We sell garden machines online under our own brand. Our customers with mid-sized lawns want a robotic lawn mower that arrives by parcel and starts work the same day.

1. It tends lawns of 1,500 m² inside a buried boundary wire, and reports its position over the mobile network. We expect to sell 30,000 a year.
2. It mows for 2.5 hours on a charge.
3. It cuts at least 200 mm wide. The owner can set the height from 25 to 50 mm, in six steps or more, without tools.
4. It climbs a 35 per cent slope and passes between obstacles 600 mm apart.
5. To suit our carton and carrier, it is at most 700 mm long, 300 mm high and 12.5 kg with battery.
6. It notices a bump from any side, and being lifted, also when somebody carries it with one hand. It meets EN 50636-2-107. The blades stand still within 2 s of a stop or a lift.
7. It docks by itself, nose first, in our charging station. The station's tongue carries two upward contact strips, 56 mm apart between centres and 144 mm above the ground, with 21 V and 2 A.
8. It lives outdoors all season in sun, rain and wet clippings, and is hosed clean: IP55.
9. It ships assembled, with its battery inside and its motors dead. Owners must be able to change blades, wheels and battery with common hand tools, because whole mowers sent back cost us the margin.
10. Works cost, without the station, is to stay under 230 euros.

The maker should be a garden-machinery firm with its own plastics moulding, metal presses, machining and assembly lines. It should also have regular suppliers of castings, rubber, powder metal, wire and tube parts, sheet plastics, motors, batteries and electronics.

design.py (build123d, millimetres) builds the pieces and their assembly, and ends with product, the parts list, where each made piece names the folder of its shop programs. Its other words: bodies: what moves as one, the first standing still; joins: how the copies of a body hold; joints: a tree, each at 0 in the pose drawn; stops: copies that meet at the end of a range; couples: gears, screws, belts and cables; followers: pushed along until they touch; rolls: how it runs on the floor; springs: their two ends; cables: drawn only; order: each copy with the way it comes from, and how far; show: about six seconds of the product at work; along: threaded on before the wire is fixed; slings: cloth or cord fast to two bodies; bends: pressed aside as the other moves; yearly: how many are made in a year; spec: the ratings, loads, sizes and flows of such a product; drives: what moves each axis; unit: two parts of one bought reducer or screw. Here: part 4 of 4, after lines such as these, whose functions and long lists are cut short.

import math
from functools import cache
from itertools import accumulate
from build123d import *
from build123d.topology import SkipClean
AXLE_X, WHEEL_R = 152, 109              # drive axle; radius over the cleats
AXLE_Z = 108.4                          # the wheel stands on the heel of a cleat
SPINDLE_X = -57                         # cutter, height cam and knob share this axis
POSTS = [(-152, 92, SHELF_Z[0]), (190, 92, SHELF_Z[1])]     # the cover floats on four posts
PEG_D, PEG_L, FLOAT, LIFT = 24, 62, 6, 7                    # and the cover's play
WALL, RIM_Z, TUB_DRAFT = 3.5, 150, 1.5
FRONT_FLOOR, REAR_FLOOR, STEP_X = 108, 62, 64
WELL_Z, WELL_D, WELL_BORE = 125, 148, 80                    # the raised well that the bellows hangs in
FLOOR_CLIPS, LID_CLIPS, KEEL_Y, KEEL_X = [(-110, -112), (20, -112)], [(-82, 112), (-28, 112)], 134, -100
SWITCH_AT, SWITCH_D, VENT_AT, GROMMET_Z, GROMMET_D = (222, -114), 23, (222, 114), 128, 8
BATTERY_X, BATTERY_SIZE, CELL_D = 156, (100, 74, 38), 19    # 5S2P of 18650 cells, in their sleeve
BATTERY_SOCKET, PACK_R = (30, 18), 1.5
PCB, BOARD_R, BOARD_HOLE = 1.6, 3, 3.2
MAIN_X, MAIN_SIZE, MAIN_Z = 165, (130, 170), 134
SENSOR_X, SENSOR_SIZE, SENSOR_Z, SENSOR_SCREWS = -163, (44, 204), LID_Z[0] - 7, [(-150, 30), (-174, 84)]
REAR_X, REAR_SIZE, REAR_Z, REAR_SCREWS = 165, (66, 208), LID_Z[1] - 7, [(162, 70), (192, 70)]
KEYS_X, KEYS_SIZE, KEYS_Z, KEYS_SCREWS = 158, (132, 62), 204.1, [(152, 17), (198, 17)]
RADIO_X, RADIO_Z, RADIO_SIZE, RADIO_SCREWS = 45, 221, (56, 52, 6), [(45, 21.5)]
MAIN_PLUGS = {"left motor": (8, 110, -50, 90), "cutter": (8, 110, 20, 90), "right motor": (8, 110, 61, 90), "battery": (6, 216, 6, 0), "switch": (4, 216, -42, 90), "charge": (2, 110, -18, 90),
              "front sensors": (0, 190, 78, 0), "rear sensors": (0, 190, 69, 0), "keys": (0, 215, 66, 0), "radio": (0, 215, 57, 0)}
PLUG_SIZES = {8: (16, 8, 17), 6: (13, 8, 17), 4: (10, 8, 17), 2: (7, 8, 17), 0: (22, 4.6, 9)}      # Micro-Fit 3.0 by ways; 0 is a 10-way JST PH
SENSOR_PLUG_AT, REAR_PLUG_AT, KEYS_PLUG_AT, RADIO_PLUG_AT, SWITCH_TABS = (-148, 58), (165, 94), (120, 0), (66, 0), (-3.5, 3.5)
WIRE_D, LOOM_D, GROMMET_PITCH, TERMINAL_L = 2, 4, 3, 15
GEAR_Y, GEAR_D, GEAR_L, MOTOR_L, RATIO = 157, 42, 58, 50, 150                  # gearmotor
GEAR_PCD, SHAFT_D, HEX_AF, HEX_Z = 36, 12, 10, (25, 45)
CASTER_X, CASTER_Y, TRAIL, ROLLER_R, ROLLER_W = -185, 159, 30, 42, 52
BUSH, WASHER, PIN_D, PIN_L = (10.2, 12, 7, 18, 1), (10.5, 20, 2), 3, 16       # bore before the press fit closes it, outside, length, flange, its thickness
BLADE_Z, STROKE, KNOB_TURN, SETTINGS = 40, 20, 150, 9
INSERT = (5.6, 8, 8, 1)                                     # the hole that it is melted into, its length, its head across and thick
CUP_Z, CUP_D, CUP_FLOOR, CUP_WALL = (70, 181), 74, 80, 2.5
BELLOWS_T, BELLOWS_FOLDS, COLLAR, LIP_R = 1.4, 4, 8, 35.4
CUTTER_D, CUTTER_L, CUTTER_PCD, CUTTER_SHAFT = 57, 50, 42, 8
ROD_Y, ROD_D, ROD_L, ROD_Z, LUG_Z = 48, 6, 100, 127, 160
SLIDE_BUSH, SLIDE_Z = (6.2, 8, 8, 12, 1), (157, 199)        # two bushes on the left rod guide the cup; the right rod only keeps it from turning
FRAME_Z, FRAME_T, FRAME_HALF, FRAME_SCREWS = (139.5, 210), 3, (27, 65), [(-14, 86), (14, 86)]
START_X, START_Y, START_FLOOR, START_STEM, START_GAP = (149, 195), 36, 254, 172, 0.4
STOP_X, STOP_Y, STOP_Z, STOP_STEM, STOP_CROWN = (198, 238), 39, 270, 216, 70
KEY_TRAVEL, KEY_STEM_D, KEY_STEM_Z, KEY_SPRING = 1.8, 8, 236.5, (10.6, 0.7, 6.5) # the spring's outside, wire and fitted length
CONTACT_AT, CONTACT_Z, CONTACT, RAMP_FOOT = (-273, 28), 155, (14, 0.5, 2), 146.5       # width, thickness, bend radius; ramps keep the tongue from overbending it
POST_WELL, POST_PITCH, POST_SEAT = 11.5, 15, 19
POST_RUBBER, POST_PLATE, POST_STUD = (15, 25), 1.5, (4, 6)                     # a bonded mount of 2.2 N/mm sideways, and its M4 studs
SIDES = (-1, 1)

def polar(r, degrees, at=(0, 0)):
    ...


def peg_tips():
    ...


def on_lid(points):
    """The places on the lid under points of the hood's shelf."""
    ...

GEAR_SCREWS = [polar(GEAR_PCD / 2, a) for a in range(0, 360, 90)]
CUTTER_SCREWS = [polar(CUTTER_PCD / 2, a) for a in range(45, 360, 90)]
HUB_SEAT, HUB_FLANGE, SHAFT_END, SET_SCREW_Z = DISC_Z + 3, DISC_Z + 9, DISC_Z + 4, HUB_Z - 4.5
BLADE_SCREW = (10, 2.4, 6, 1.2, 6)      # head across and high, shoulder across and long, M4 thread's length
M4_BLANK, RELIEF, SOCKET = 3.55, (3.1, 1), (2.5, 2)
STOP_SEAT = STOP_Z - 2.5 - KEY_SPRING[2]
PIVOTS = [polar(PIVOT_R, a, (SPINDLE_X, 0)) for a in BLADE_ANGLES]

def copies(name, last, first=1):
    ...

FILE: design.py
def share(name, side, each):
    """The copies of a piece that belong to the left (1) or right (2) side."""
    return copies(name, side * each, (side - 1) * each + 1)


def made(folder, material, finish, **words):
    return {"folder": folder, "material": material, "finish": finish, **words}


def bought(name, material, finish, grams, **words):
    return {"bought": name, "material": material, "finish": finish, "grams": grams, **words}


def stainless(standard):
    return {"bought": standard, "finish": "stainless steel"}

def tapped(d, pitch, points, z0, z1):
    return [{"male": False, "d": d, "pitch": pitch, "from": [*p, z0], "to": [*p, z1]} for p in points]


def put(names, way=None, travel=30, **words):
    return {"put": names if isinstance(names, list) else [names], **({"from": list(way), "travel": travel} if way else {}), **words}


def hinge(name, on, point, axis, **words):
    return {"name": name, "type": "hinge", "on": on, "moves": name, "at": list(point), "axis": list(axis), **words}


def slide(name, on, point, axis, low, high, **words):
    return {**hinge(name, on, point, axis, range=[low, high], **words), "type": "slide"}


def stop(joint, value, *between):
    return {"joint": joint, "at": value, "between": list(between)}


def spring(copy, lower, upper, foot, length):
    return {"copy": copy, "from": [lower, list(foot)], "to": [upper, [*foot[:2], foot[2] + length]]}


def cable(d, finish, *points):
    """Each point is (x, y, z), on the chassis unless a body's name follows."""
    line = [Vector(p[:3]) for p in points]
    legs = [b - a for a, b in zip(line, line[1:])]
    ways = [(a / a.dot(a) + b / b.dot(b)).normalized() for a, b in zip(legs[:1] + legs, legs + legs[-1:])]
    return {"d": d, "finish": finish, "through": [[p[3] if p[3:] else "chassis", list(p[:3]), [round(v, 3) for v in way]] for p, way in zip(points, ways)]}


def into(name):
    """The last two points of a lead, which comes down into its plug on the main board."""
    ways, x, y, _ = MAIN_PLUGS[name]
    top = MAIN_Z + PCB + PLUG_SIZES[ways][2]
    return (x, y, top + 2), (x, y, top)


def beside(points, by):
    """The way of a wire that lies beside another."""
    return [(x, y + by, *rest) for x, y, *rest in points]


def turn_back(level):
    """A loom's loop in the right bay; it lets the lid be lifted off and laid aside before it is unplugged."""
    return [(70, 100, level), *((*polar(16, a, (50, 116)), level) for a in range(270, 89, -45)), (70, 132, level)]


def loom(name, level, shift, *way):
    """A 10-core loom from the lid, which ends along the right wall and comes over into its plug on the main board."""
    _, x, y, _ = MAIN_PLUGS[name]
    x, top = x + shift, MAIN_Z + PCB + PLUG_SIZES[0][2]
    corner = [(*polar(22, a, (x - 22, 110)), level + (top + 16 - level) * share_) for a, share_ in ((90, 0.4), (45, 0.75), (0, 0.95))]
    return cable(LOOM_D, "grey rubber", *way, (120, 132, level), *corner, *((x, *polar(15, a, (y + 15, top + 1))) for a in (90, 120, 150, 180)), (x, y, top))


UP, DOWN = (0, 0, 1), (0, 0, -1)
HANDS = (("left", 1, -1), ("right", 2, 1))      # word, number of its copies, side
GREY, BLACK, RED, DARK = "#3d484a plastic", "#2b2b2c plastic", "#e8323f plastic", "#2f3637 plastic"
GEARMOTOR = f"brushless motor 42 mm with Hall encoder, 18 V 20 W, and planetary gearbox {RATIO}:1, 4.5 N m"
CUTTER_MOTOR = "brushless motor 57 mm with Hall encoder, 18 V 50 W, 2400 rpm"
ROCKER = f"sealed round rocker switch IP65, hole {SWITCH_D}, 3.5 mm panel, on-off, 16 A"
MOUNT = f"rubber buffer mount {POST_RUBBER[0]} x {POST_RUBBER[1]} M4, two studs {POST_STUD[1]} mm, chloroprene 45 Shore A"
BIG_SCREWS = ("Lid", "Mount", "Frame", "Strap", "Hatch", "Holder", "Console", "Key", "Knob", "Cam", "Bumper", "Skirt")
SMALL_SCREWS = ("Roller", "Ring", "Leaf", "Main board", "Sensor board", "Rear board", "Contact", "Key board", "Post cap", "Radio", "Shield", "Clamp", "Trim", "Rail")
SPINDLE_AT, POST_AT = (SPINDLE_X, 0, CUP_FLOOR), on_lid(POSTS)[0]
COVER = ["Hood-1", *copies("Collision magnet", 3), "Trim-1", *copies("Trim screw", 4), "Rails-1", *copies("Rail screw", 6), "Bumper-1", *copies("Bumper screw", 4), "Skirt-1", *copies("Skirt screw", 14)]
MAIN_SOCKETS = [*copies("Motor plug", 3), "Battery plug-1", "Switch plug-1", "Charge plug-1", *copies("Signal plug", 4)]


def drive_steps(word, n, s):
    """A tube anvil backs the bearing's inner ring through the empty seat of the seal while the shaft goes in; the seal follows, over a fitting sleeve."""
    out, back = (0, s, 0), (0, -s, 0)
    return [{"group": f"{word} drive", "steps": [
                put(f"Motor mount-{n}"), put([f"Wheel bearing outer ring-{n}", f"Wheel bearing inner ring-{n}"], back, 25),
                put([f"{part}-{n}" for part in ("Gearbox", "Output shaft", "Drive stator", "Drive rotor")], back, 60), put(f"Wheel shaft seal-{n}", out, 40),
                put(share("Gearbox sealing washer", n, 4), out), put(share("Gearbox screw, thread lock", n, 4), out), put(f"Port O-ring-{n}", back, 115)]},
            put(f"@{word} drive", out, 125), put(share("Mount screw", n, 4), out)]


def wheel_steps(word, n, s):
    out = (0, s, 0)
    return [{"group": f"{word} tyred wheel", "steps": [put(f"Wheel hub-{n}"), put(f"Wheel-{n}", out), put(f"Tyre-{n}", in_place="poured")]},      # each is injected round the one before
            put(f"@{word} tyred wheel", out), put(f"Wheel washer-{n}", out), put(f"Wheel screw, thread lock-{n}", out), put(f"Wheel cap-{n}", out)]


def caster_steps(word, n, s):
    leg, end = (0, 1, 0), (0, -1, 0)
    bush, washer, pin, roller_bush, roller_washer, roller_pin = [share(name, n, 2) for name in ("Swivel bush", "Swivel washer", "Swivel pin", "Roller bush", "Roller washer", "Roller pin")]
    return [{"group": f"{word} hub", "steps": [put(f"Roller hub-{n}"), put(roller_bush[0], leg, 10), put(roller_bush[1], end, 10)]},
            {"group": f"{word} caster", "steps": [
                put(f"Caster stem-{n}"), put(pin[1], end, PIN_L), put(roller_pin[0], DOWN, PIN_L), put(roller_washer[0], end, 55), put(f"@{word} hub", end, 55), put(roller_washer[1], end, 12),
                put(roller_pin[1], DOWN, PIN_L), put(f"Roller cap-{n}", end), put(share("Roller screw", n, 2), end), put(washer[1], UP, 55)]},
            put(bush[0], UP, 10), put(bush[1], DOWN, 10), put(f"@{word} caster", DOWN, 55), put(washer[0], UP, 12), put(pin[0], (0, s, 0), PIN_L)]


product = {
    "name": "Robotic lawn mower",
    "yearly": 30000,
    "pieces": {
        "Hood": made("hood", "ASA", GREY), "Skirt": made("skirt", "PP", BLACK), "Bumper": made("bumper", "PP", BLACK), "Rails": made("rails", "ASA", BLACK), "Trim": made("trim", "ASA", RED),
        "Tub": made("tub", "PP-GF30", BLACK), "Lid": made("lid", "PP-GF30", BLACK), "Battery strap": made("battery_strap", "PP-GF30", BLACK), "Battery pad": made("battery_pad", "foam", "black foam"),
        "Battery hatch": made("battery_hatch", "PP-GF30", BLACK), "Contact holder": made("contact_holder", "PA6-GF30", BLACK), "Charging contact": made("contact", "phosphor bronze", "nickel", flexible=True),
        "Motor mount": made("motor_mount", "PBT-GF30", BLACK), "Wheel hub": made("wheel_hub", "sintered stainless steel", "stainless steel"),
        "Wheel": made("wheel", "PP-GF30", GREY), "Tyre": made("tyre", "TPE", "black rubber"), "Wheel cap": made("wheel_cap", "PP", BLACK),
        "Caster stem": made("caster_stem", "stainless steel 304", "stainless steel"), "Roller hub": made("roller_hub", "PP", BLACK), "Roller cap": made("roller_cap", "PP", BLACK),
        "Motor cup": made("motor_cup", "PP-GF30", BLACK), "Lift ring": made("lift_ring", "PA6-GF30", BLACK), "Height cam": made("height_cam", "acetal (POM)", "white plastic"),
        "Cutter frame": made("cutter_frame", "PP-GF30", BLACK), "Detent wheel": made("detent_wheel", "acetal (POM)", "white plastic"),
        "Detent leaf": made("detent_leaf", "stainless spring steel 301", "stainless steel", flexible=True), "Bellows": made("bellows", "rubber EPDM", "black rubber"),
        "Bellows clamp": made("bellows_clamp", "PP-GF30", BLACK), "Bump buffer": made("buffer", "rubber EPDM", "black rubber"), "Key pusher": made("key_pusher", "acetal (POM)", "white plastic"),
        "Blade shield": made("shield", "PP-GF30", BLACK), "Cutter hub": made("cutter_hub", "aluminium 6061-T6", "aluminium"), "Blade disc": made("disc", "PA6-GF30", BLACK), "Blade": made("blade", "stainless steel 420", "stainless steel"),
        "Blade screw, thread lock": made("blade_screw", "stainless steel 304", "stainless steel", threads=[{"male": True, "d": 4, "pitch": 0.7, "from": [0, 0, -RELIEF[1]], "to": [0, 0, -BLADE_SCREW[4]]}]),
        "Console": made("console", "ASA", DARK), "Console gasket": made("console_gasket", "foam", "black foam"), "Left inlay": made("inlay_left", "ASA", RED), "Right inlay": made("inlay_right", "ASA", RED),
        "Status panel": made("status_panel", "PC", DARK), "Light guide": made("light_guide", "PC", "clear"), "Start key": made("start_key", "ASA", BLACK), "Stop key": made("stop_key", "ASA", RED),
        "Key spring": made("key_spring", "stainless steel 304", "stainless steel"), "Height knob": made("knob", "ASA", BLACK), "Knob cap": made("knob_cap", "PP", BLACK),
        "Plunger": made("plunger", "PA6-GF30", BLACK, threads=tapped(POST_STUD[0], 0.7, [(0, 0)], POST_SEAT, POST_SEAT - POST_STUD[1] - 2)), "Post cap": made("post_cap", "PA6-GF30", BLACK),
        "Post head": made("post_head", "acetal (POM)", BLACK, threads=tapped(POST_STUD[0], 0.7, [(0, 0)], 0, POST_STUD[1] + 2)),
        "Main board": made("main_board", "FR4", "green"), "Sensor board": made("sensor_board", "FR4", "green"), "Rear sensor board": made("rear_board", "FR4", "green"), "Key board": made("key_board", "FR4", "green"),

        **{f"{name} screw": stainless("TAPPING 3.9x13") for name in BIG_SCREWS},
        **{f"{name} screw": stainless("TAPPING 2.9x9.5") for name in SMALL_SCREWS},
        **{f"{name} screw, thread lock": stainless("ISO7380 M4x8") for name in ("Cutter motor", "Hub", "Disc")},
        "Gearbox screw, thread lock": stainless("ISO4762 M3x8"), "Wheel screw, thread lock": stainless("ISO7380 M6x12"), "Hub set screw, thread lock": stainless("ISO4026 M4x6"),
        **{f"{name} washer": stainless("ISO7089 M10") for name in ("Swivel", "Roller")}, "Motor sealing washer": {"bought": "NYLON M4"}, "Guide rod": {"bought": f"ISO2338 {ROD_D}x{ROD_L}"},
        "Wheel bearing inner ring": {"bought": "BEARING 6901"}, "Wheel bearing outer ring": {"bought": "BEARING 6901"},
        "Port O-ring": {"bought": "ORING 47x2"}, "Knob O-ring": {"bought": "ORING 10x2"},
        "Key O-ring": bought("O-ring 8 x 1.5, EPDM 50 Shore A", "rubber EPDM, 50 shore a", "black rubber", 0.06),
        "Switch O-ring": {"bought": "ORING 24x1"}, "Vent O-ring": {"bought": "ORING 12x1.5"},
        "Lift magnet": {"bought": "MAGNET 8x3"}, "Collision magnet": {"bought": "MAGNET 8x3"},
        "Wheel washer": bought("large or penny washer ISO7093 M6, 18 x 1.6, stainless", "stainless steel 304", "stainless steel", 2.8),
        "Gearbox sealing washer": bought("nylon washer DIN 433 M3, 3.2 x 6 x 0.5", "PA6", "white plastic", 0.01),
        "Key shim": bought("shim ring DIN 988 9 x 15 x 0.5, stainless", "stainless steel 304", "stainless steel", 0.45),
        "Key pad": bought("push-in rubber bumper 16 x 3 for an 8 mm hole, EPDM 40 Shore A", "rubber EPDM", "black rubber", 1),
        "Knob washer": bought("large or penny washer M4, 16 x 1, stainless", "stainless steel 304", "stainless steel", 1.5),
        "Disc insert": bought("headed heat-set insert M4 x 8, knurl 6.3, for a 5.6 hole", "brass", "brass", 1.1, threads=tapped(4, 0.7, [(0, 0)], 0, -INSERT[1])),
        **{f"Post {end} plate": bought(MOUNT, "zinc steel", "zinc steel", 2.5, threads=[{"male": True, "d": POST_STUD[0], "pitch": 0.7, "from": [0, 0, 0], "to": [0, 0, -POST_STUD[1]]}]) for end in ("lower", "upper")},
        "Post rubber": bought(MOUNT, "rubber CR, 45 shore a", "black rubber", 5, flexible=True),
        "Slide bush": bought(f"flanged plain bush 6 x 8 x 8, flange 12, plastic, bore {SLIDE_BUSH[0]} before fitting", "filled pa6 with solid lubricant", "dark grey plastic", 0.35),
        **{f"{name} bush": bought(f"flanged plain bush 10 x 12 x 7, flange 18, plastic, bore {BUSH[0]} before fitting", "filled pa6 with solid lubricant", "dark grey plastic", 0.55) for name in ("Swivel", "Roller")},
        **{f"{name} pin": bought("slotted spring pin ISO 8752 3 x 16, stainless", "stainless spring steel", "stainless steel", 0.54, flexible=True) for name in ("Swivel", "Roller")},
        "Wheel shaft seal": bought("rotary shaft seal 12 x 22 x 7, type AS, nbr", "rubber", "black rubber", 4.1),
        "Cutter shaft seal": bought("rotary shaft seal 8 x 22 x 7, type AS, nbr", "rubber", "black rubber", 4.6),
        "Cord seal": bought("EPDM sponge cord 4 mm, ring of 1,450 mm", "foam EPDM", "black rubber", 10),
        "Grommet": bought("two-wire sealing grommet for an 8 mm hole, 3.5 mm panel", "rubber EPDM", "black rubber", 0.5),
        "Vent": bought("snap-in membrane vent IP67, hole 12", "PA6", BLACK, 1.2),
        "Main switch": bought(ROCKER, "PA6", BLACK, 6.5), "Switch rocker": bought(ROCKER, "PC", RED, 1.6),
        "Gearbox": bought(GEARMOTOR, "steel", "steel", 250, threads=tapped(3, 0.5, GEAR_SCREWS, 0, -7)),
        "Output shaft": bought(GEARMOTOR, "steel", "steel", 170, threads=tapped(6, 1, [(0, 0)], HEX_Z[1], HEX_Z[1] - 14)),
        "Drive stator": bought(GEARMOTOR, "steel", "black paint", 250), "Drive rotor": bought(GEARMOTOR, "steel", "steel", 70),
        "Cutter stator": bought(CUTTER_MOTOR, "steel", "black paint", 460, threads=tapped(4, 0.7, CUTTER_SCREWS, 0, -7)),
        "Cutter rotor": bought(CUTTER_MOTOR, "steel", "steel", 140, threads=tapped(4, 0.7, [(0, 0)], CUP_FLOOR - SHAFT_END, CUP_FLOOR - SHAFT_END - 9)),
        "Battery": bought("lithium-ion battery pack 18 V 5 Ah 90 Wh, 5S2P 18650, with protection board, thermistor and socket", "cells in a PVC sleeve", "blue plastic", 560),
        "Radio module": bought("2G/4G modem and satellite receiver module with aerials, 3.3 V", "FR4", "tin", 25),
        **{f"{name} plug": bought(f"Micro-Fit 3.0 header and plug, {ways} ways, 8 A each", "PA6", BLACK, grams) for name, ways, grams in (("Motor", 8, 2.6), ("Battery", 6, 2), ("Switch", 4, 1.5), ("Charge", 2, 1))},
        "Signal plug": bought("JST PH header and plug, 10 ways, 2 A", "PA6", "white plastic", 1),
        "Ring terminal": bought("insulated crimp lug with a 3.2 mm eye, for 0.75 mm2", "copper, tinned", "tin", 0.5),
    },
    "bodies": {
        "chassis": ["Tub-1"],
        **{f"{word} wheel": [f"{part}-{n}" for part in ("Output shaft", "Wheel bearing inner ring", "Wheel hub", "Wheel", "Tyre", "Wheel washer", "Wheel screw, thread lock", "Wheel cap")] for word, n, _ in HANDS},
        **{f"{word} rotor": [f"Drive rotor-{n}"] for word, n, _ in HANDS},
        **{f"{word} swivel": [f"Caster stem-{n}", *(c for part in ("Swivel washer", "Swivel pin", "Roller washer", "Roller pin") for c in share(part, n, 2))] for word, n, _ in HANDS},
        **{f"{word} roller": [f"Roller hub-{n}", f"Roller cap-{n}", *share("Roller screw", n, 2), *share("Roller bush", n, 2)] for word, n, _ in HANDS},
        "height knob": ["Height cam-1", "Detent wheel-1", "Cam screw-1", "Height knob-1", "Knob washer-1", "Knob screw-1", "Knob cap-1"],
        "cutter lift": ["Motor cup-1", *copies("Slide bush", 2), "Cutter stator-1", *copies("Motor sealing washer", 4), *copies("Cutter motor screw, thread lock", 4), "Cutter shaft seal-1", "Lift ring-1", *copies("Ring screw", 4), "Blade shield-1", *copies("Shield screw", 4)],
        "spindle": ["Cutter rotor-1", "Cutter hub-1", "Hub set screw, thread lock-1", "Hub screw, thread lock-1", "Blade disc-1", *copies("Disc screw, thread lock", 3), *copies("Disc insert", 3), *copies("Blade screw, thread lock", 3)],
        **{f"blade {n}": [f"Blade-{n}"] for n in (1, 2, 3)},
        "start key": ["Start key-1", "Key pusher-1", "Key pad-1", "Key screw-1"],
        "stop key": ["Stop key-1", "Key pusher-2", "Key pad-2", "Key screw-2"],
        "main switch": ["Switch rocker-1"],
        "cover lift": [c for part in ("Plunger", "Lift magnet", "Post lower plate", "Post rubber") for c in copies(part, 4)],
        "cover bump": [*COVER, *copies("Post upper plate", 4), *copies("Post head", 4)],
    },
    "joins": [
        *([c, "Tub-1", "snap"] for c in ("Main switch-1", "Grommet-1", "Vent-1")),
        *([c, "Hood-1", "glue"] for c in copies("Collision magnet", 3)), *([f"Lift magnet-{n}", f"Plunger-{n}", "glue"] for n in range(1, 5)),
        *([f"{a}-{n}", f"{b}-{n}", how] for n in (1, 2) for a, b, how in (
            ("Wheel bearing outer ring", "Motor mount", "press"), ("Wheel bearing inner ring", "Output shaft", "press"), ("Wheel shaft seal", "Motor mount", "press"),
            ("Wheel", "Wheel hub", "overmould"), ("Tyre", "Wheel", "overmould"), ("Wheel cap", "Wheel washer", "snap"))),
        # spring pins are sold oversize, and drawn as fitted
        *([c, "Tub-1", "press"] for c in (*copies("Swivel bush", 4), *copies("Guide rod", 2))),
        *([c, f"Roller hub-{n}", "press"] for n in (1, 2) for c in share("Roller bush", n, 2)),
        *([c, f"Caster stem-{n}", "press"] for n in (1, 2) for c in (*share("Swivel pin", n, 2), *share("Roller pin", n, 2))),
        *([c, "Motor cup-1", "press"] for c in ("Cutter shaft seal-1", "Bellows-1", *copies("Slide bush", 2))),
        *([c, "Lid-1", "press"] for c in copies("Bump buffer", 3)),
        ["Knob cap-1", "Knob washer-1", "snap"], *([f"Key pad-{n}", f"Key pusher-{n}", "press"] for n in (1, 2)),
        *([c, "Blade disc-1", "press"] for c in copies("Disc insert", 3)),      # knurled, and melted in
        # only the header of each plug is soldered, and the lead's plug latches into it
        *([c, "Main board-1", "solder"] for c in MAIN_SOCKETS),
        *([f"Signal plug-{n}", c, "solder"] for n, c in enumerate(("Sensor board-1", "Rear sensor board-1", "Key board-1", "Radio module-1"), 5)),
        *([c, "Console-1", "glue"] for c in ("Left inlay-1", "Right inlay-1", "Status panel-1", "Light guide-1")),
        *([c, "Hood-1", "snap"] for c in copies("Post head", 4)),
    ],
    "joints": [
        *(joint for word, _, s in HANDS for joint in (
            hinge(f"{word} wheel", "chassis", (AXLE_X, s * GEAR_Y, AXLE_Z), (0, -1, 0)),
            hinge(f"{word} rotor", "chassis", (AXLE_X, s * (GEAR_Y - GEAR_L), AXLE_Z), (0, -1, 0)),
            hinge(f"{word} swivel", "chassis", (CASTER_X, s * CASTER_Y, RIM_Z), UP),
            hinge(f"{word} roller", f"{word} swivel", (CASTER_X + TRAIL, s * CASTER_Y, ROLLER_R), (0, -1, 0)))),
        hinge("height knob", "chassis", (SPINDLE_X, 0, FRAME_Z[1]), UP, range=[-KNOB_TURN, KNOB_TURN], holds_by=["Detent leaf-1", "Detent wheel-1"]),
        slide("cutter lift", "chassis", (SPINDLE_X, 0, LUG_Z), UP, -STROKE, STROKE),
        hinge("spindle", "cutter lift", SPINDLE_AT, DOWN),
        *(hinge(f"blade {k + 1}", "spindle", (*p, BLADE_Z), DOWN) for k, p in enumerate(PIVOTS)),
        slide("start key", "chassis", (START_STEM, 0, START_FLOOR), DOWN, 0, KEY_TRAVEL),
        slide("stop key", "chassis", (STOP_STEM, 0, STOP_SEAT), DOWN, 0, KEY_TRAVEL),
        hinge("main switch", "chassis", (*SWITCH_AT, REAR_FLOOR), (-1, 0, 0), range=[0, 20], holds_by=["Switch rocker-1", "Main switch-1"]),
        slide("cover lift", "chassis", POST_AT, UP, 0, LIFT, holds_by="hand"),                  # each of the four plungers rises on its own
        slide("cover bump", "cover lift", peg_tips()[0], (1, 0, 0), -FLOAT, FLOAT),             # the cover floats this far every way in plan, and turns, on rubber posts that bend
    ],
    "stops": [
        *(stop("height knob", s * KNOB_TURN, "Detent wheel-1", "Cutter frame-1") for s in SIDES),
        stop("cutter lift", -STROKE, "Slide bush-1", "Tub-1"), stop("cutter lift", STROKE, "Lift ring-1", "Cutter frame-1"),
        stop("start key", 0, "Key pusher-1", "Console-1"), stop("start key", KEY_TRAVEL, "Start key-1", "Console-1"),
        stop("stop key", 0, "Key pusher-2", "Console-1"), stop("stop key", KEY_TRAVEL, "Stop key-1", "Key shim-2"),
        stop("cover lift", 0, "Plunger-1", "Lid-1"), stop("cover lift", LIFT, "Plunger-1", "Post cap-1"),
        *(stop("cover bump", s * FLOAT, "Hood-1", "Bump buffer-1") for s in SIDES),
    ],
    "couples": [{"follows": f"{word} rotor", "drive": f"{word} wheel", "ratio": RATIO, "between": [f"Drive rotor-{n}", f"Output shaft-{n}"], "unit": True} for word, n, _ in HANDS],
    "followers": [{"joint": "cutter lift", "between": ["Lift ring-1", "Height cam-1"], "toward": -1}],
    "bends": [["Detent leaf-1", "Detent wheel-1"]],
    "slings": [["Bellows-1", "chassis", "cutter lift"]],        # a rubber bellows that folds and is never taut; it is a spring of only 0.1 N/mm
    "springs": [
        *(spring(f"Key spring-{n}", "chassis", body, (x, 0, z), KEY_SPRING[2]) for n, x, z, body in ((1, START_STEM, START_FLOOR, "start key"), (2, STOP_STEM, STOP_SEAT, "stop key"))),
        *(spring(f"Post rubber-{k + 1}", "cover lift", "cover bump", (x, y, z + POST_SEAT + POST_PLATE), POST_RUBBER[1] - 2 * POST_PLATE) for k, (x, y, z) in enumerate(on_lid(POSTS))),
        spring("Bellows-1", "cutter lift", "chassis", (SPINDLE_X, 0, CUP_Z[0] - BELLOWS_T), WELL_Z - CUP_Z[0] + BELLOWS_T),
    ],
    "rolls": {"along": [-1, 0, 0], "wheels": [row for word, n, _ in HANDS for row in ([f"{word} wheel", f"Tyre-{n}"], [f"{word} roller", f"Roller hub-{n}"])]},
    "drives": [
        *({"joint": f"{word} wheel", "by": [f"Drive stator-{n}", f"Drive rotor-{n}"], "rated": 4.5, "peak": 7.5, "speed": 184} for word, n, _ in HANDS),
        {"joint": "spindle", "by": ["Cutter stator-1", "Cutter rotor-1"], "rated": 0.2, "peak": 0.4, "speed": 14400},
    ],
    # Rails: the battery gives 18 V, 1.6 A in the mean and 12.3 A with all three motors at their peak, through a 15 A blade fuse and the 16 A main switch,
    #   by two 8 A contacts and two 0.75 mm2 wires a pole. Behind the switch lie the 3.3 V converter (2 A), the 12 V gate supply and the MOSFET that feeds the motors' rail.
    #   The station charges with 21 V, 2 A through the two contacts, a 3 A fuse, a MOSFET that the controller switches, a diode and a shunt, into the battery's
    #   side of the main switch: switched off, the mower is dead in its station too. 120 ohms across that MOSFET start the controller when the pack is flat.
    # Left motor, right motor (2.5 A peak each) and cutter motor (7 A peak): a three-phase bridge each on the main board, with a shunt by which the controller
    #   limits its current, and a Micro-Fit plug. A wheel's lead has three phases of 0.34 mm2 and five Hall cores; the cutter has three wires of 0.75 mm2 and a Hall lead.
    # Stop key: two normally closed switches in series on the key board. Either, or a broken core, clears a latch that only the start key sets again. Without the
    #   controller, the latch cuts the motors' rail and turns on all nine low sides, which brakes the wheels and the cutter; so does a controller in reset.
    # Boundary coils, two lift sensors and a three-axis collision sensor: the sensor board. Two more lift and two more collision sensors: the rear sensor board.
    #   Start key and lamps: the key board. Modem and satellite receiver: the radio module. Each has a 10-core loom to the controller. Tilt: an inertial sensor on the main board.
    "cables": [
        *(cable(4.5, "black rubber", *((x, s * y, AXLE_Z + 10) for x, y in ((139, GEAR_Y - GEAR_L - MOTOR_L), *(polar(16, a, (123, 47)) for a in (0, -45, -90)), (106, 33))),
                *beside([(87, -s * 14, 128), (78, -s * 3, 149), (83, 0, 165), (94, 0, 170), (105.5, 0, 165.5)], MAIN_PLUGS[f"{word} motor"][2]), *into(f"{word} motor")) for word, _, s in HANDS),
        *(cable(d, colour, *beside([(SPINDLE_X + CUTTER_D / 2 + d / 2, 0, 120, "cutter lift"), (SPINDLE_X + 31, 0, 146, "cutter lift"), (SPINDLE_X + 36, 0, 157, "cutter lift"), (SPINDLE_X + 48, 0, 166, "cutter lift"),
                                    (14, 4, 172), (48, 14, 181), (88, 20, 176), (105, 20, 167), *into("cutter")], y)) for d, colour, y in ((WIRE_D, "yellow rubber", -4.6), (WIRE_D, "green rubber", -2.5), (WIRE_D, "blue rubber", -0.4), (3.2, "black rubber", 2.6))),
        # flat leads: two wires to each pole of the battery and one to its thermistor, and two to each tab of the main switch
        *(cable(WIRE_D, colour, *beside([*((BATTERY_X + BATTERY_SOCKET[0], BATTERY_SOCKET[1], REAR_FLOOR + BATTERY_SIZE[2] + PLUG_SIZES[6][2] + up) for up in (0, 1)), (183, 18, 125), (170, 18, 128)], y),
                (157 + y, 30.5, 126), *beside([(170, 43, 124), (205, 43, 122)], -y), (231 - y, 28 - y / 2, 124), (241 - y, 12, 140), *beside([(239, 6, 157), (228, 6, 166), (219, 6, 162), *into("battery")], y))
          for colour, y in (("red rubber", -2.1), ("white rubber", 0), ("black rubber", 2.1))),
        *(cable(WIRE_D, "red rubber", *beside([(*SWITCH_AT, REAR_FLOOR + 22), (*SWITCH_AT, 120)], y), (221 + y / 2, -104, 154), (218 + y / 2, -74, 166), (216 + y / 2, -50, 165), *((x + y / 2, b, z) for x, b, z in into("switch"))) for y in SWITCH_TABS),
        *(cable(WIRE_D, colour, *((x, s * y, z) for x, y, z in ((CONTACT_AT[0], CONTACT_AT[1] + TERMINAL_L, 152.3), (CONTACT_AT[0], 53, 152.3), (-270, 60, 152), (-262, 63, 149), (-244, 62, 133), (-230, 50, 128), (-231, 22, 128),
                                                                (-232, 10, 128), (-229, 3.8, 128), (-222, GROMMET_PITCH / 2, GROMMET_Z), (-217, GROMMET_PITCH / 2, GROMMET_Z), (-208, GROMMET_PITCH / 2, GROMMET_Z), (-203, GROMMET_PITCH / 2, GROMMET_Z))),
                (-190, -14, 128 + s), (-160, -84, 126 + s), (-134, -109, 124 + s), *((x, y, 124 + 1.1 * s) for x, y in FLOOR_CLIPS), (44, -108, 126 + s), (64, -84, 138 + s), (72, -36, 158 + s), (94, -18 + s, 167), (106, -18 + s, 163),
                *beside(into("charge"), 1.2 * s)) for s, colour in ((-1, "red rubber"), (1, "black rubber"))),
        loom("front sensors", 134, 4, (*SENSOR_PLUG_AT, SENSOR_Z - PCB - PLUG_SIZES[0][2]), (*SENSOR_PLUG_AT, 144), (-147, 62, 134), (-143, 74, 129), (-130, 96, 134), (-110, 110, 146), *((x, y, 149) for x, y in LID_CLIPS), (-23, LID_CLIPS[1][1], 149),
             *((*polar(20, 90 - 45 * k, (12, 114)), 144 - 2 * k) for k in range(-1, 9)), (60, 134, 128)),
        loom("rear sensors", 152, -4, (*REAR_PLUG_AT, REAR_Z - PCB - PLUG_SIZES[0][2]), (*REAR_PLUG_AT, 163), (160.5, 94.5, 152), (149, 96, 147), (120, 101, 150), *turn_back(152)),
        loom("keys", 146, -4, (*KEYS_PLUG_AT, KEYS_Z - PCB - PLUG_SIZES[0][2]), (*KEYS_PLUG_AT, 192), (120, 4, 181), (121, 16, 173), (124, 50, 165), (122, 80, 155), (106, 98, 147), *turn_back(146)),
        loom("radio", 140, 4, (*RADIO_PLUG_AT, RADIO_Z - PLUG_SIZES[0][2]), (*RADIO_PLUG_AT, 210), (66, 5, 198), (68, 32, 184), (79, 64, 174), (98, 76, 161), (102, 89, 148), (90, 99, 141), *turn_back(140)),
    ],
    "order": [
        put("Tub-1"),
        {"group": "sealed switch", "steps": [put(["Main switch-1", "Switch rocker-1"]), put("Switch O-ring-1", UP, 25)]},
        {"group": "sealed vent", "steps": [put("Vent-1"), put("Vent O-ring-1", UP, 12)]},
        put("@sealed switch", DOWN), put("@sealed vent", DOWN, 12), put("Grommet-1", (-1, 0, 0), 12), put(copies("Guide rod", 2), UP, 20),
        {"group": "cutter motor", "steps": [
            put("Motor cup-1"), put("Slide bush-1", DOWN, 10), put("Slide bush-2", UP, 10), put("Cutter shaft seal-1", DOWN, 10), put(["Cutter stator-1", "Cutter rotor-1"], UP, 135),
            put(copies("Motor sealing washer", 4), DOWN), put(copies("Cutter motor screw, thread lock", 4), DOWN)]},
        {"group": "cutter", "steps": [
            put("Height cam-1"), put("Lift ring-1", UP, 40), put("Cutter frame-1", UP, 80), put("Detent wheel-1", UP, 30), put("Cam screw-1", DOWN, 60), put("Detent leaf-1", UP, 10), put(copies("Leaf screw", 2), UP),
            put("@cutter motor", DOWN, 70), put(copies("Ring screw", 4), UP)]},
        put("@cutter", UP, 180), put(copies("Frame screw", 4), UP, 20), put("Bellows-1", DOWN, 75), put("Bellows clamp-1", DOWN, 75), put(copies("Clamp screw", 6), DOWN),
        *(step for hand in HANDS for step in drive_steps(*hand)),
        *(step for hand in HANDS for step in caster_steps(*hand)),
        put("Battery strap-1", UP, 85), put(copies("Strap screw", 4), UP),
        {"group": "main board", "steps": [put("Main board-1"), put(MAIN_SOCKETS, UP, 10)]},
        put("@main board", UP), put(copies("Main board screw", 6), UP), put("Cord seal-1", UP, 10),
        {"group": "contacts", "steps": [put("Contact holder-1"), put(copies("Charging contact", 2), DOWN, 20), put(copies("Ring terminal", 2), DOWN, 20), put(copies("Contact screw", 2), DOWN)]},
        put("@contacts", UP, 40), put(copies("Holder screw", 2), UP),
        {"group": "console", "steps": [
            put("Console-1"), put("Light guide-1", DOWN, 50), put(["Left inlay-1", "Right inlay-1", "Status panel-1"], UP), put(copies("Key O-ring", 2), UP), put(copies("Key shim", 2), UP),
            put(copies("Key spring", 2), UP, 15), put(["Start key-1", "Stop key-1"], UP, 35), put(copies("Key pusher", 2), DOWN), put(copies("Key screw", 2), DOWN, 40), put(copies("Key pad", 2), DOWN)]},
        *({"group": name.lower(), "steps": [put(f"{name}-1"), put(f"Signal plug-{n}", DOWN, 10)]} for n, name in enumerate(("Sensor board", "Rear sensor board", "Key board", "Radio module"), 5)),
        *({"group": f"post {n}", "steps": [put(f"Plunger-{n}"), put(f"Lift magnet-{n}", DOWN, 6), put(f"Post cap-{n}", UP),
                                           put([f"Post {part}-{n}" for part in ("lower plate", "rubber", "upper plate")], UP, 10), put(f"Post head-{n}", UP, 10)]} for n in range(1, 5)),
        {"group": "lid", "steps": [
            put("Lid-1"), put("@radio module", UP, 15), put(copies("Radio screw", 2), UP), put("Console gasket-1", UP, 20), put("@console", UP, 20), put(copies("Console screw", 6), DOWN),
            put("@key board", DOWN, 20), put(copies("Key board screw", 4), DOWN), put("@sensor board", DOWN, 20), put(copies("Sensor board screw", 4), DOWN), put("@rear sensor board", DOWN, 35), put(copies("Rear board screw", 4), DOWN),
            *(put(f"@post {n}", UP, 20) for n in range(1, 5)), put(copies("Post cap screw", 8), UP), put(copies("Bump buffer", 3), UP, 20)]},
        put("@lid", UP, 110), put(copies("Lid screw", 12), UP),
        put("Knob O-ring-1", UP, 25), put("Height knob-1", UP, 20), put("Knob washer-1", UP), put("Knob screw-1", UP), put("Knob cap-1", UP, 15),
        *(step for hand in HANDS for step in wheel_steps(*hand)),
        put("Cutter hub-1", DOWN, 20), put("Hub screw, thread lock-1", DOWN), put("Hub set screw, thread lock-1", (1, 0, 0), 20), put("Blade shield-1", DOWN, 40), put(copies("Shield screw", 4), DOWN),
        {"group": "disc", "steps": [put("Blade disc-1"), put(copies("Disc insert", 3), DOWN, 10), put(copies("Blade", 3), DOWN, 10), put(copies("Blade screw, thread lock", 3), DOWN, 15)]},
        put("@disc", DOWN, 25), put(copies("Disc screw, thread lock", 3), DOWN),
        put("Battery-1", DOWN, 60), put("Battery pad-1", DOWN, 10), put("Battery hatch-1", DOWN, 10), put(copies("Hatch screw", 4), DOWN),
        {"group": "cover", "steps": [
            put("Hood-1"), put(copies("Collision magnet", 3), DOWN, 6), put("Trim-1", UP, 40), put(copies("Trim screw", 4), DOWN), put("Rails-1", UP, 40), put(copies("Rail screw", 6), DOWN),
            put("Bumper-1", DOWN, 30), put(copies("Bumper screw", 4), DOWN), put("Skirt-1", DOWN, 140), put(copies("Skirt screw", 14), DOWN)]},
        put("@cover", UP, 230),
    ],
    "show": [
        {"move": {"height knob": 112.5}, "seconds": 0.8},
        {"move": {"height knob": -75}, "seconds": 0.8},
        {"move": {"start key": KEY_TRAVEL}, "light": True, "seconds": 0.2},
        {"move": {"start key": 0, "spindle": 360, "blade 1": -30, "blade 2": -30, "blade 3": -30}, "seconds": 0.4},
        {"move": {"roll": 450, "spindle": 3240, "blade 1": 0, "blade 2": 0, "blade 3": 0}, "seconds": 1.8, "steady": True},
        {"move": {"roll": 460, "spindle": 3600, "cover bump": FLOAT}, "seconds": 0.3},
        {"move": {"roll": 400, "spindle": 4680, "cover bump": 0, "left swivel": 180, "right swivel": -180}, "seconds": 0.8},
        {"move": {"roll": 200, "spindle": 6120}, "seconds": 0.9, "steady": True},
        {"move": {"stop key": KEY_TRAVEL, "spindle": 6480}, "seconds": 0.3},
        {"move": {"stop key": 0, "cover lift": LIFT}, "seconds": 0.3},
    ],
    "spec": {"size": [620, 500, 270], "grams": 11000, "volts": 18, "watts": 29, "ip": 55, "run_hours": 3.1, "use": "outdoor", "rpm": 2400},      # watts: the mean while it mows
}
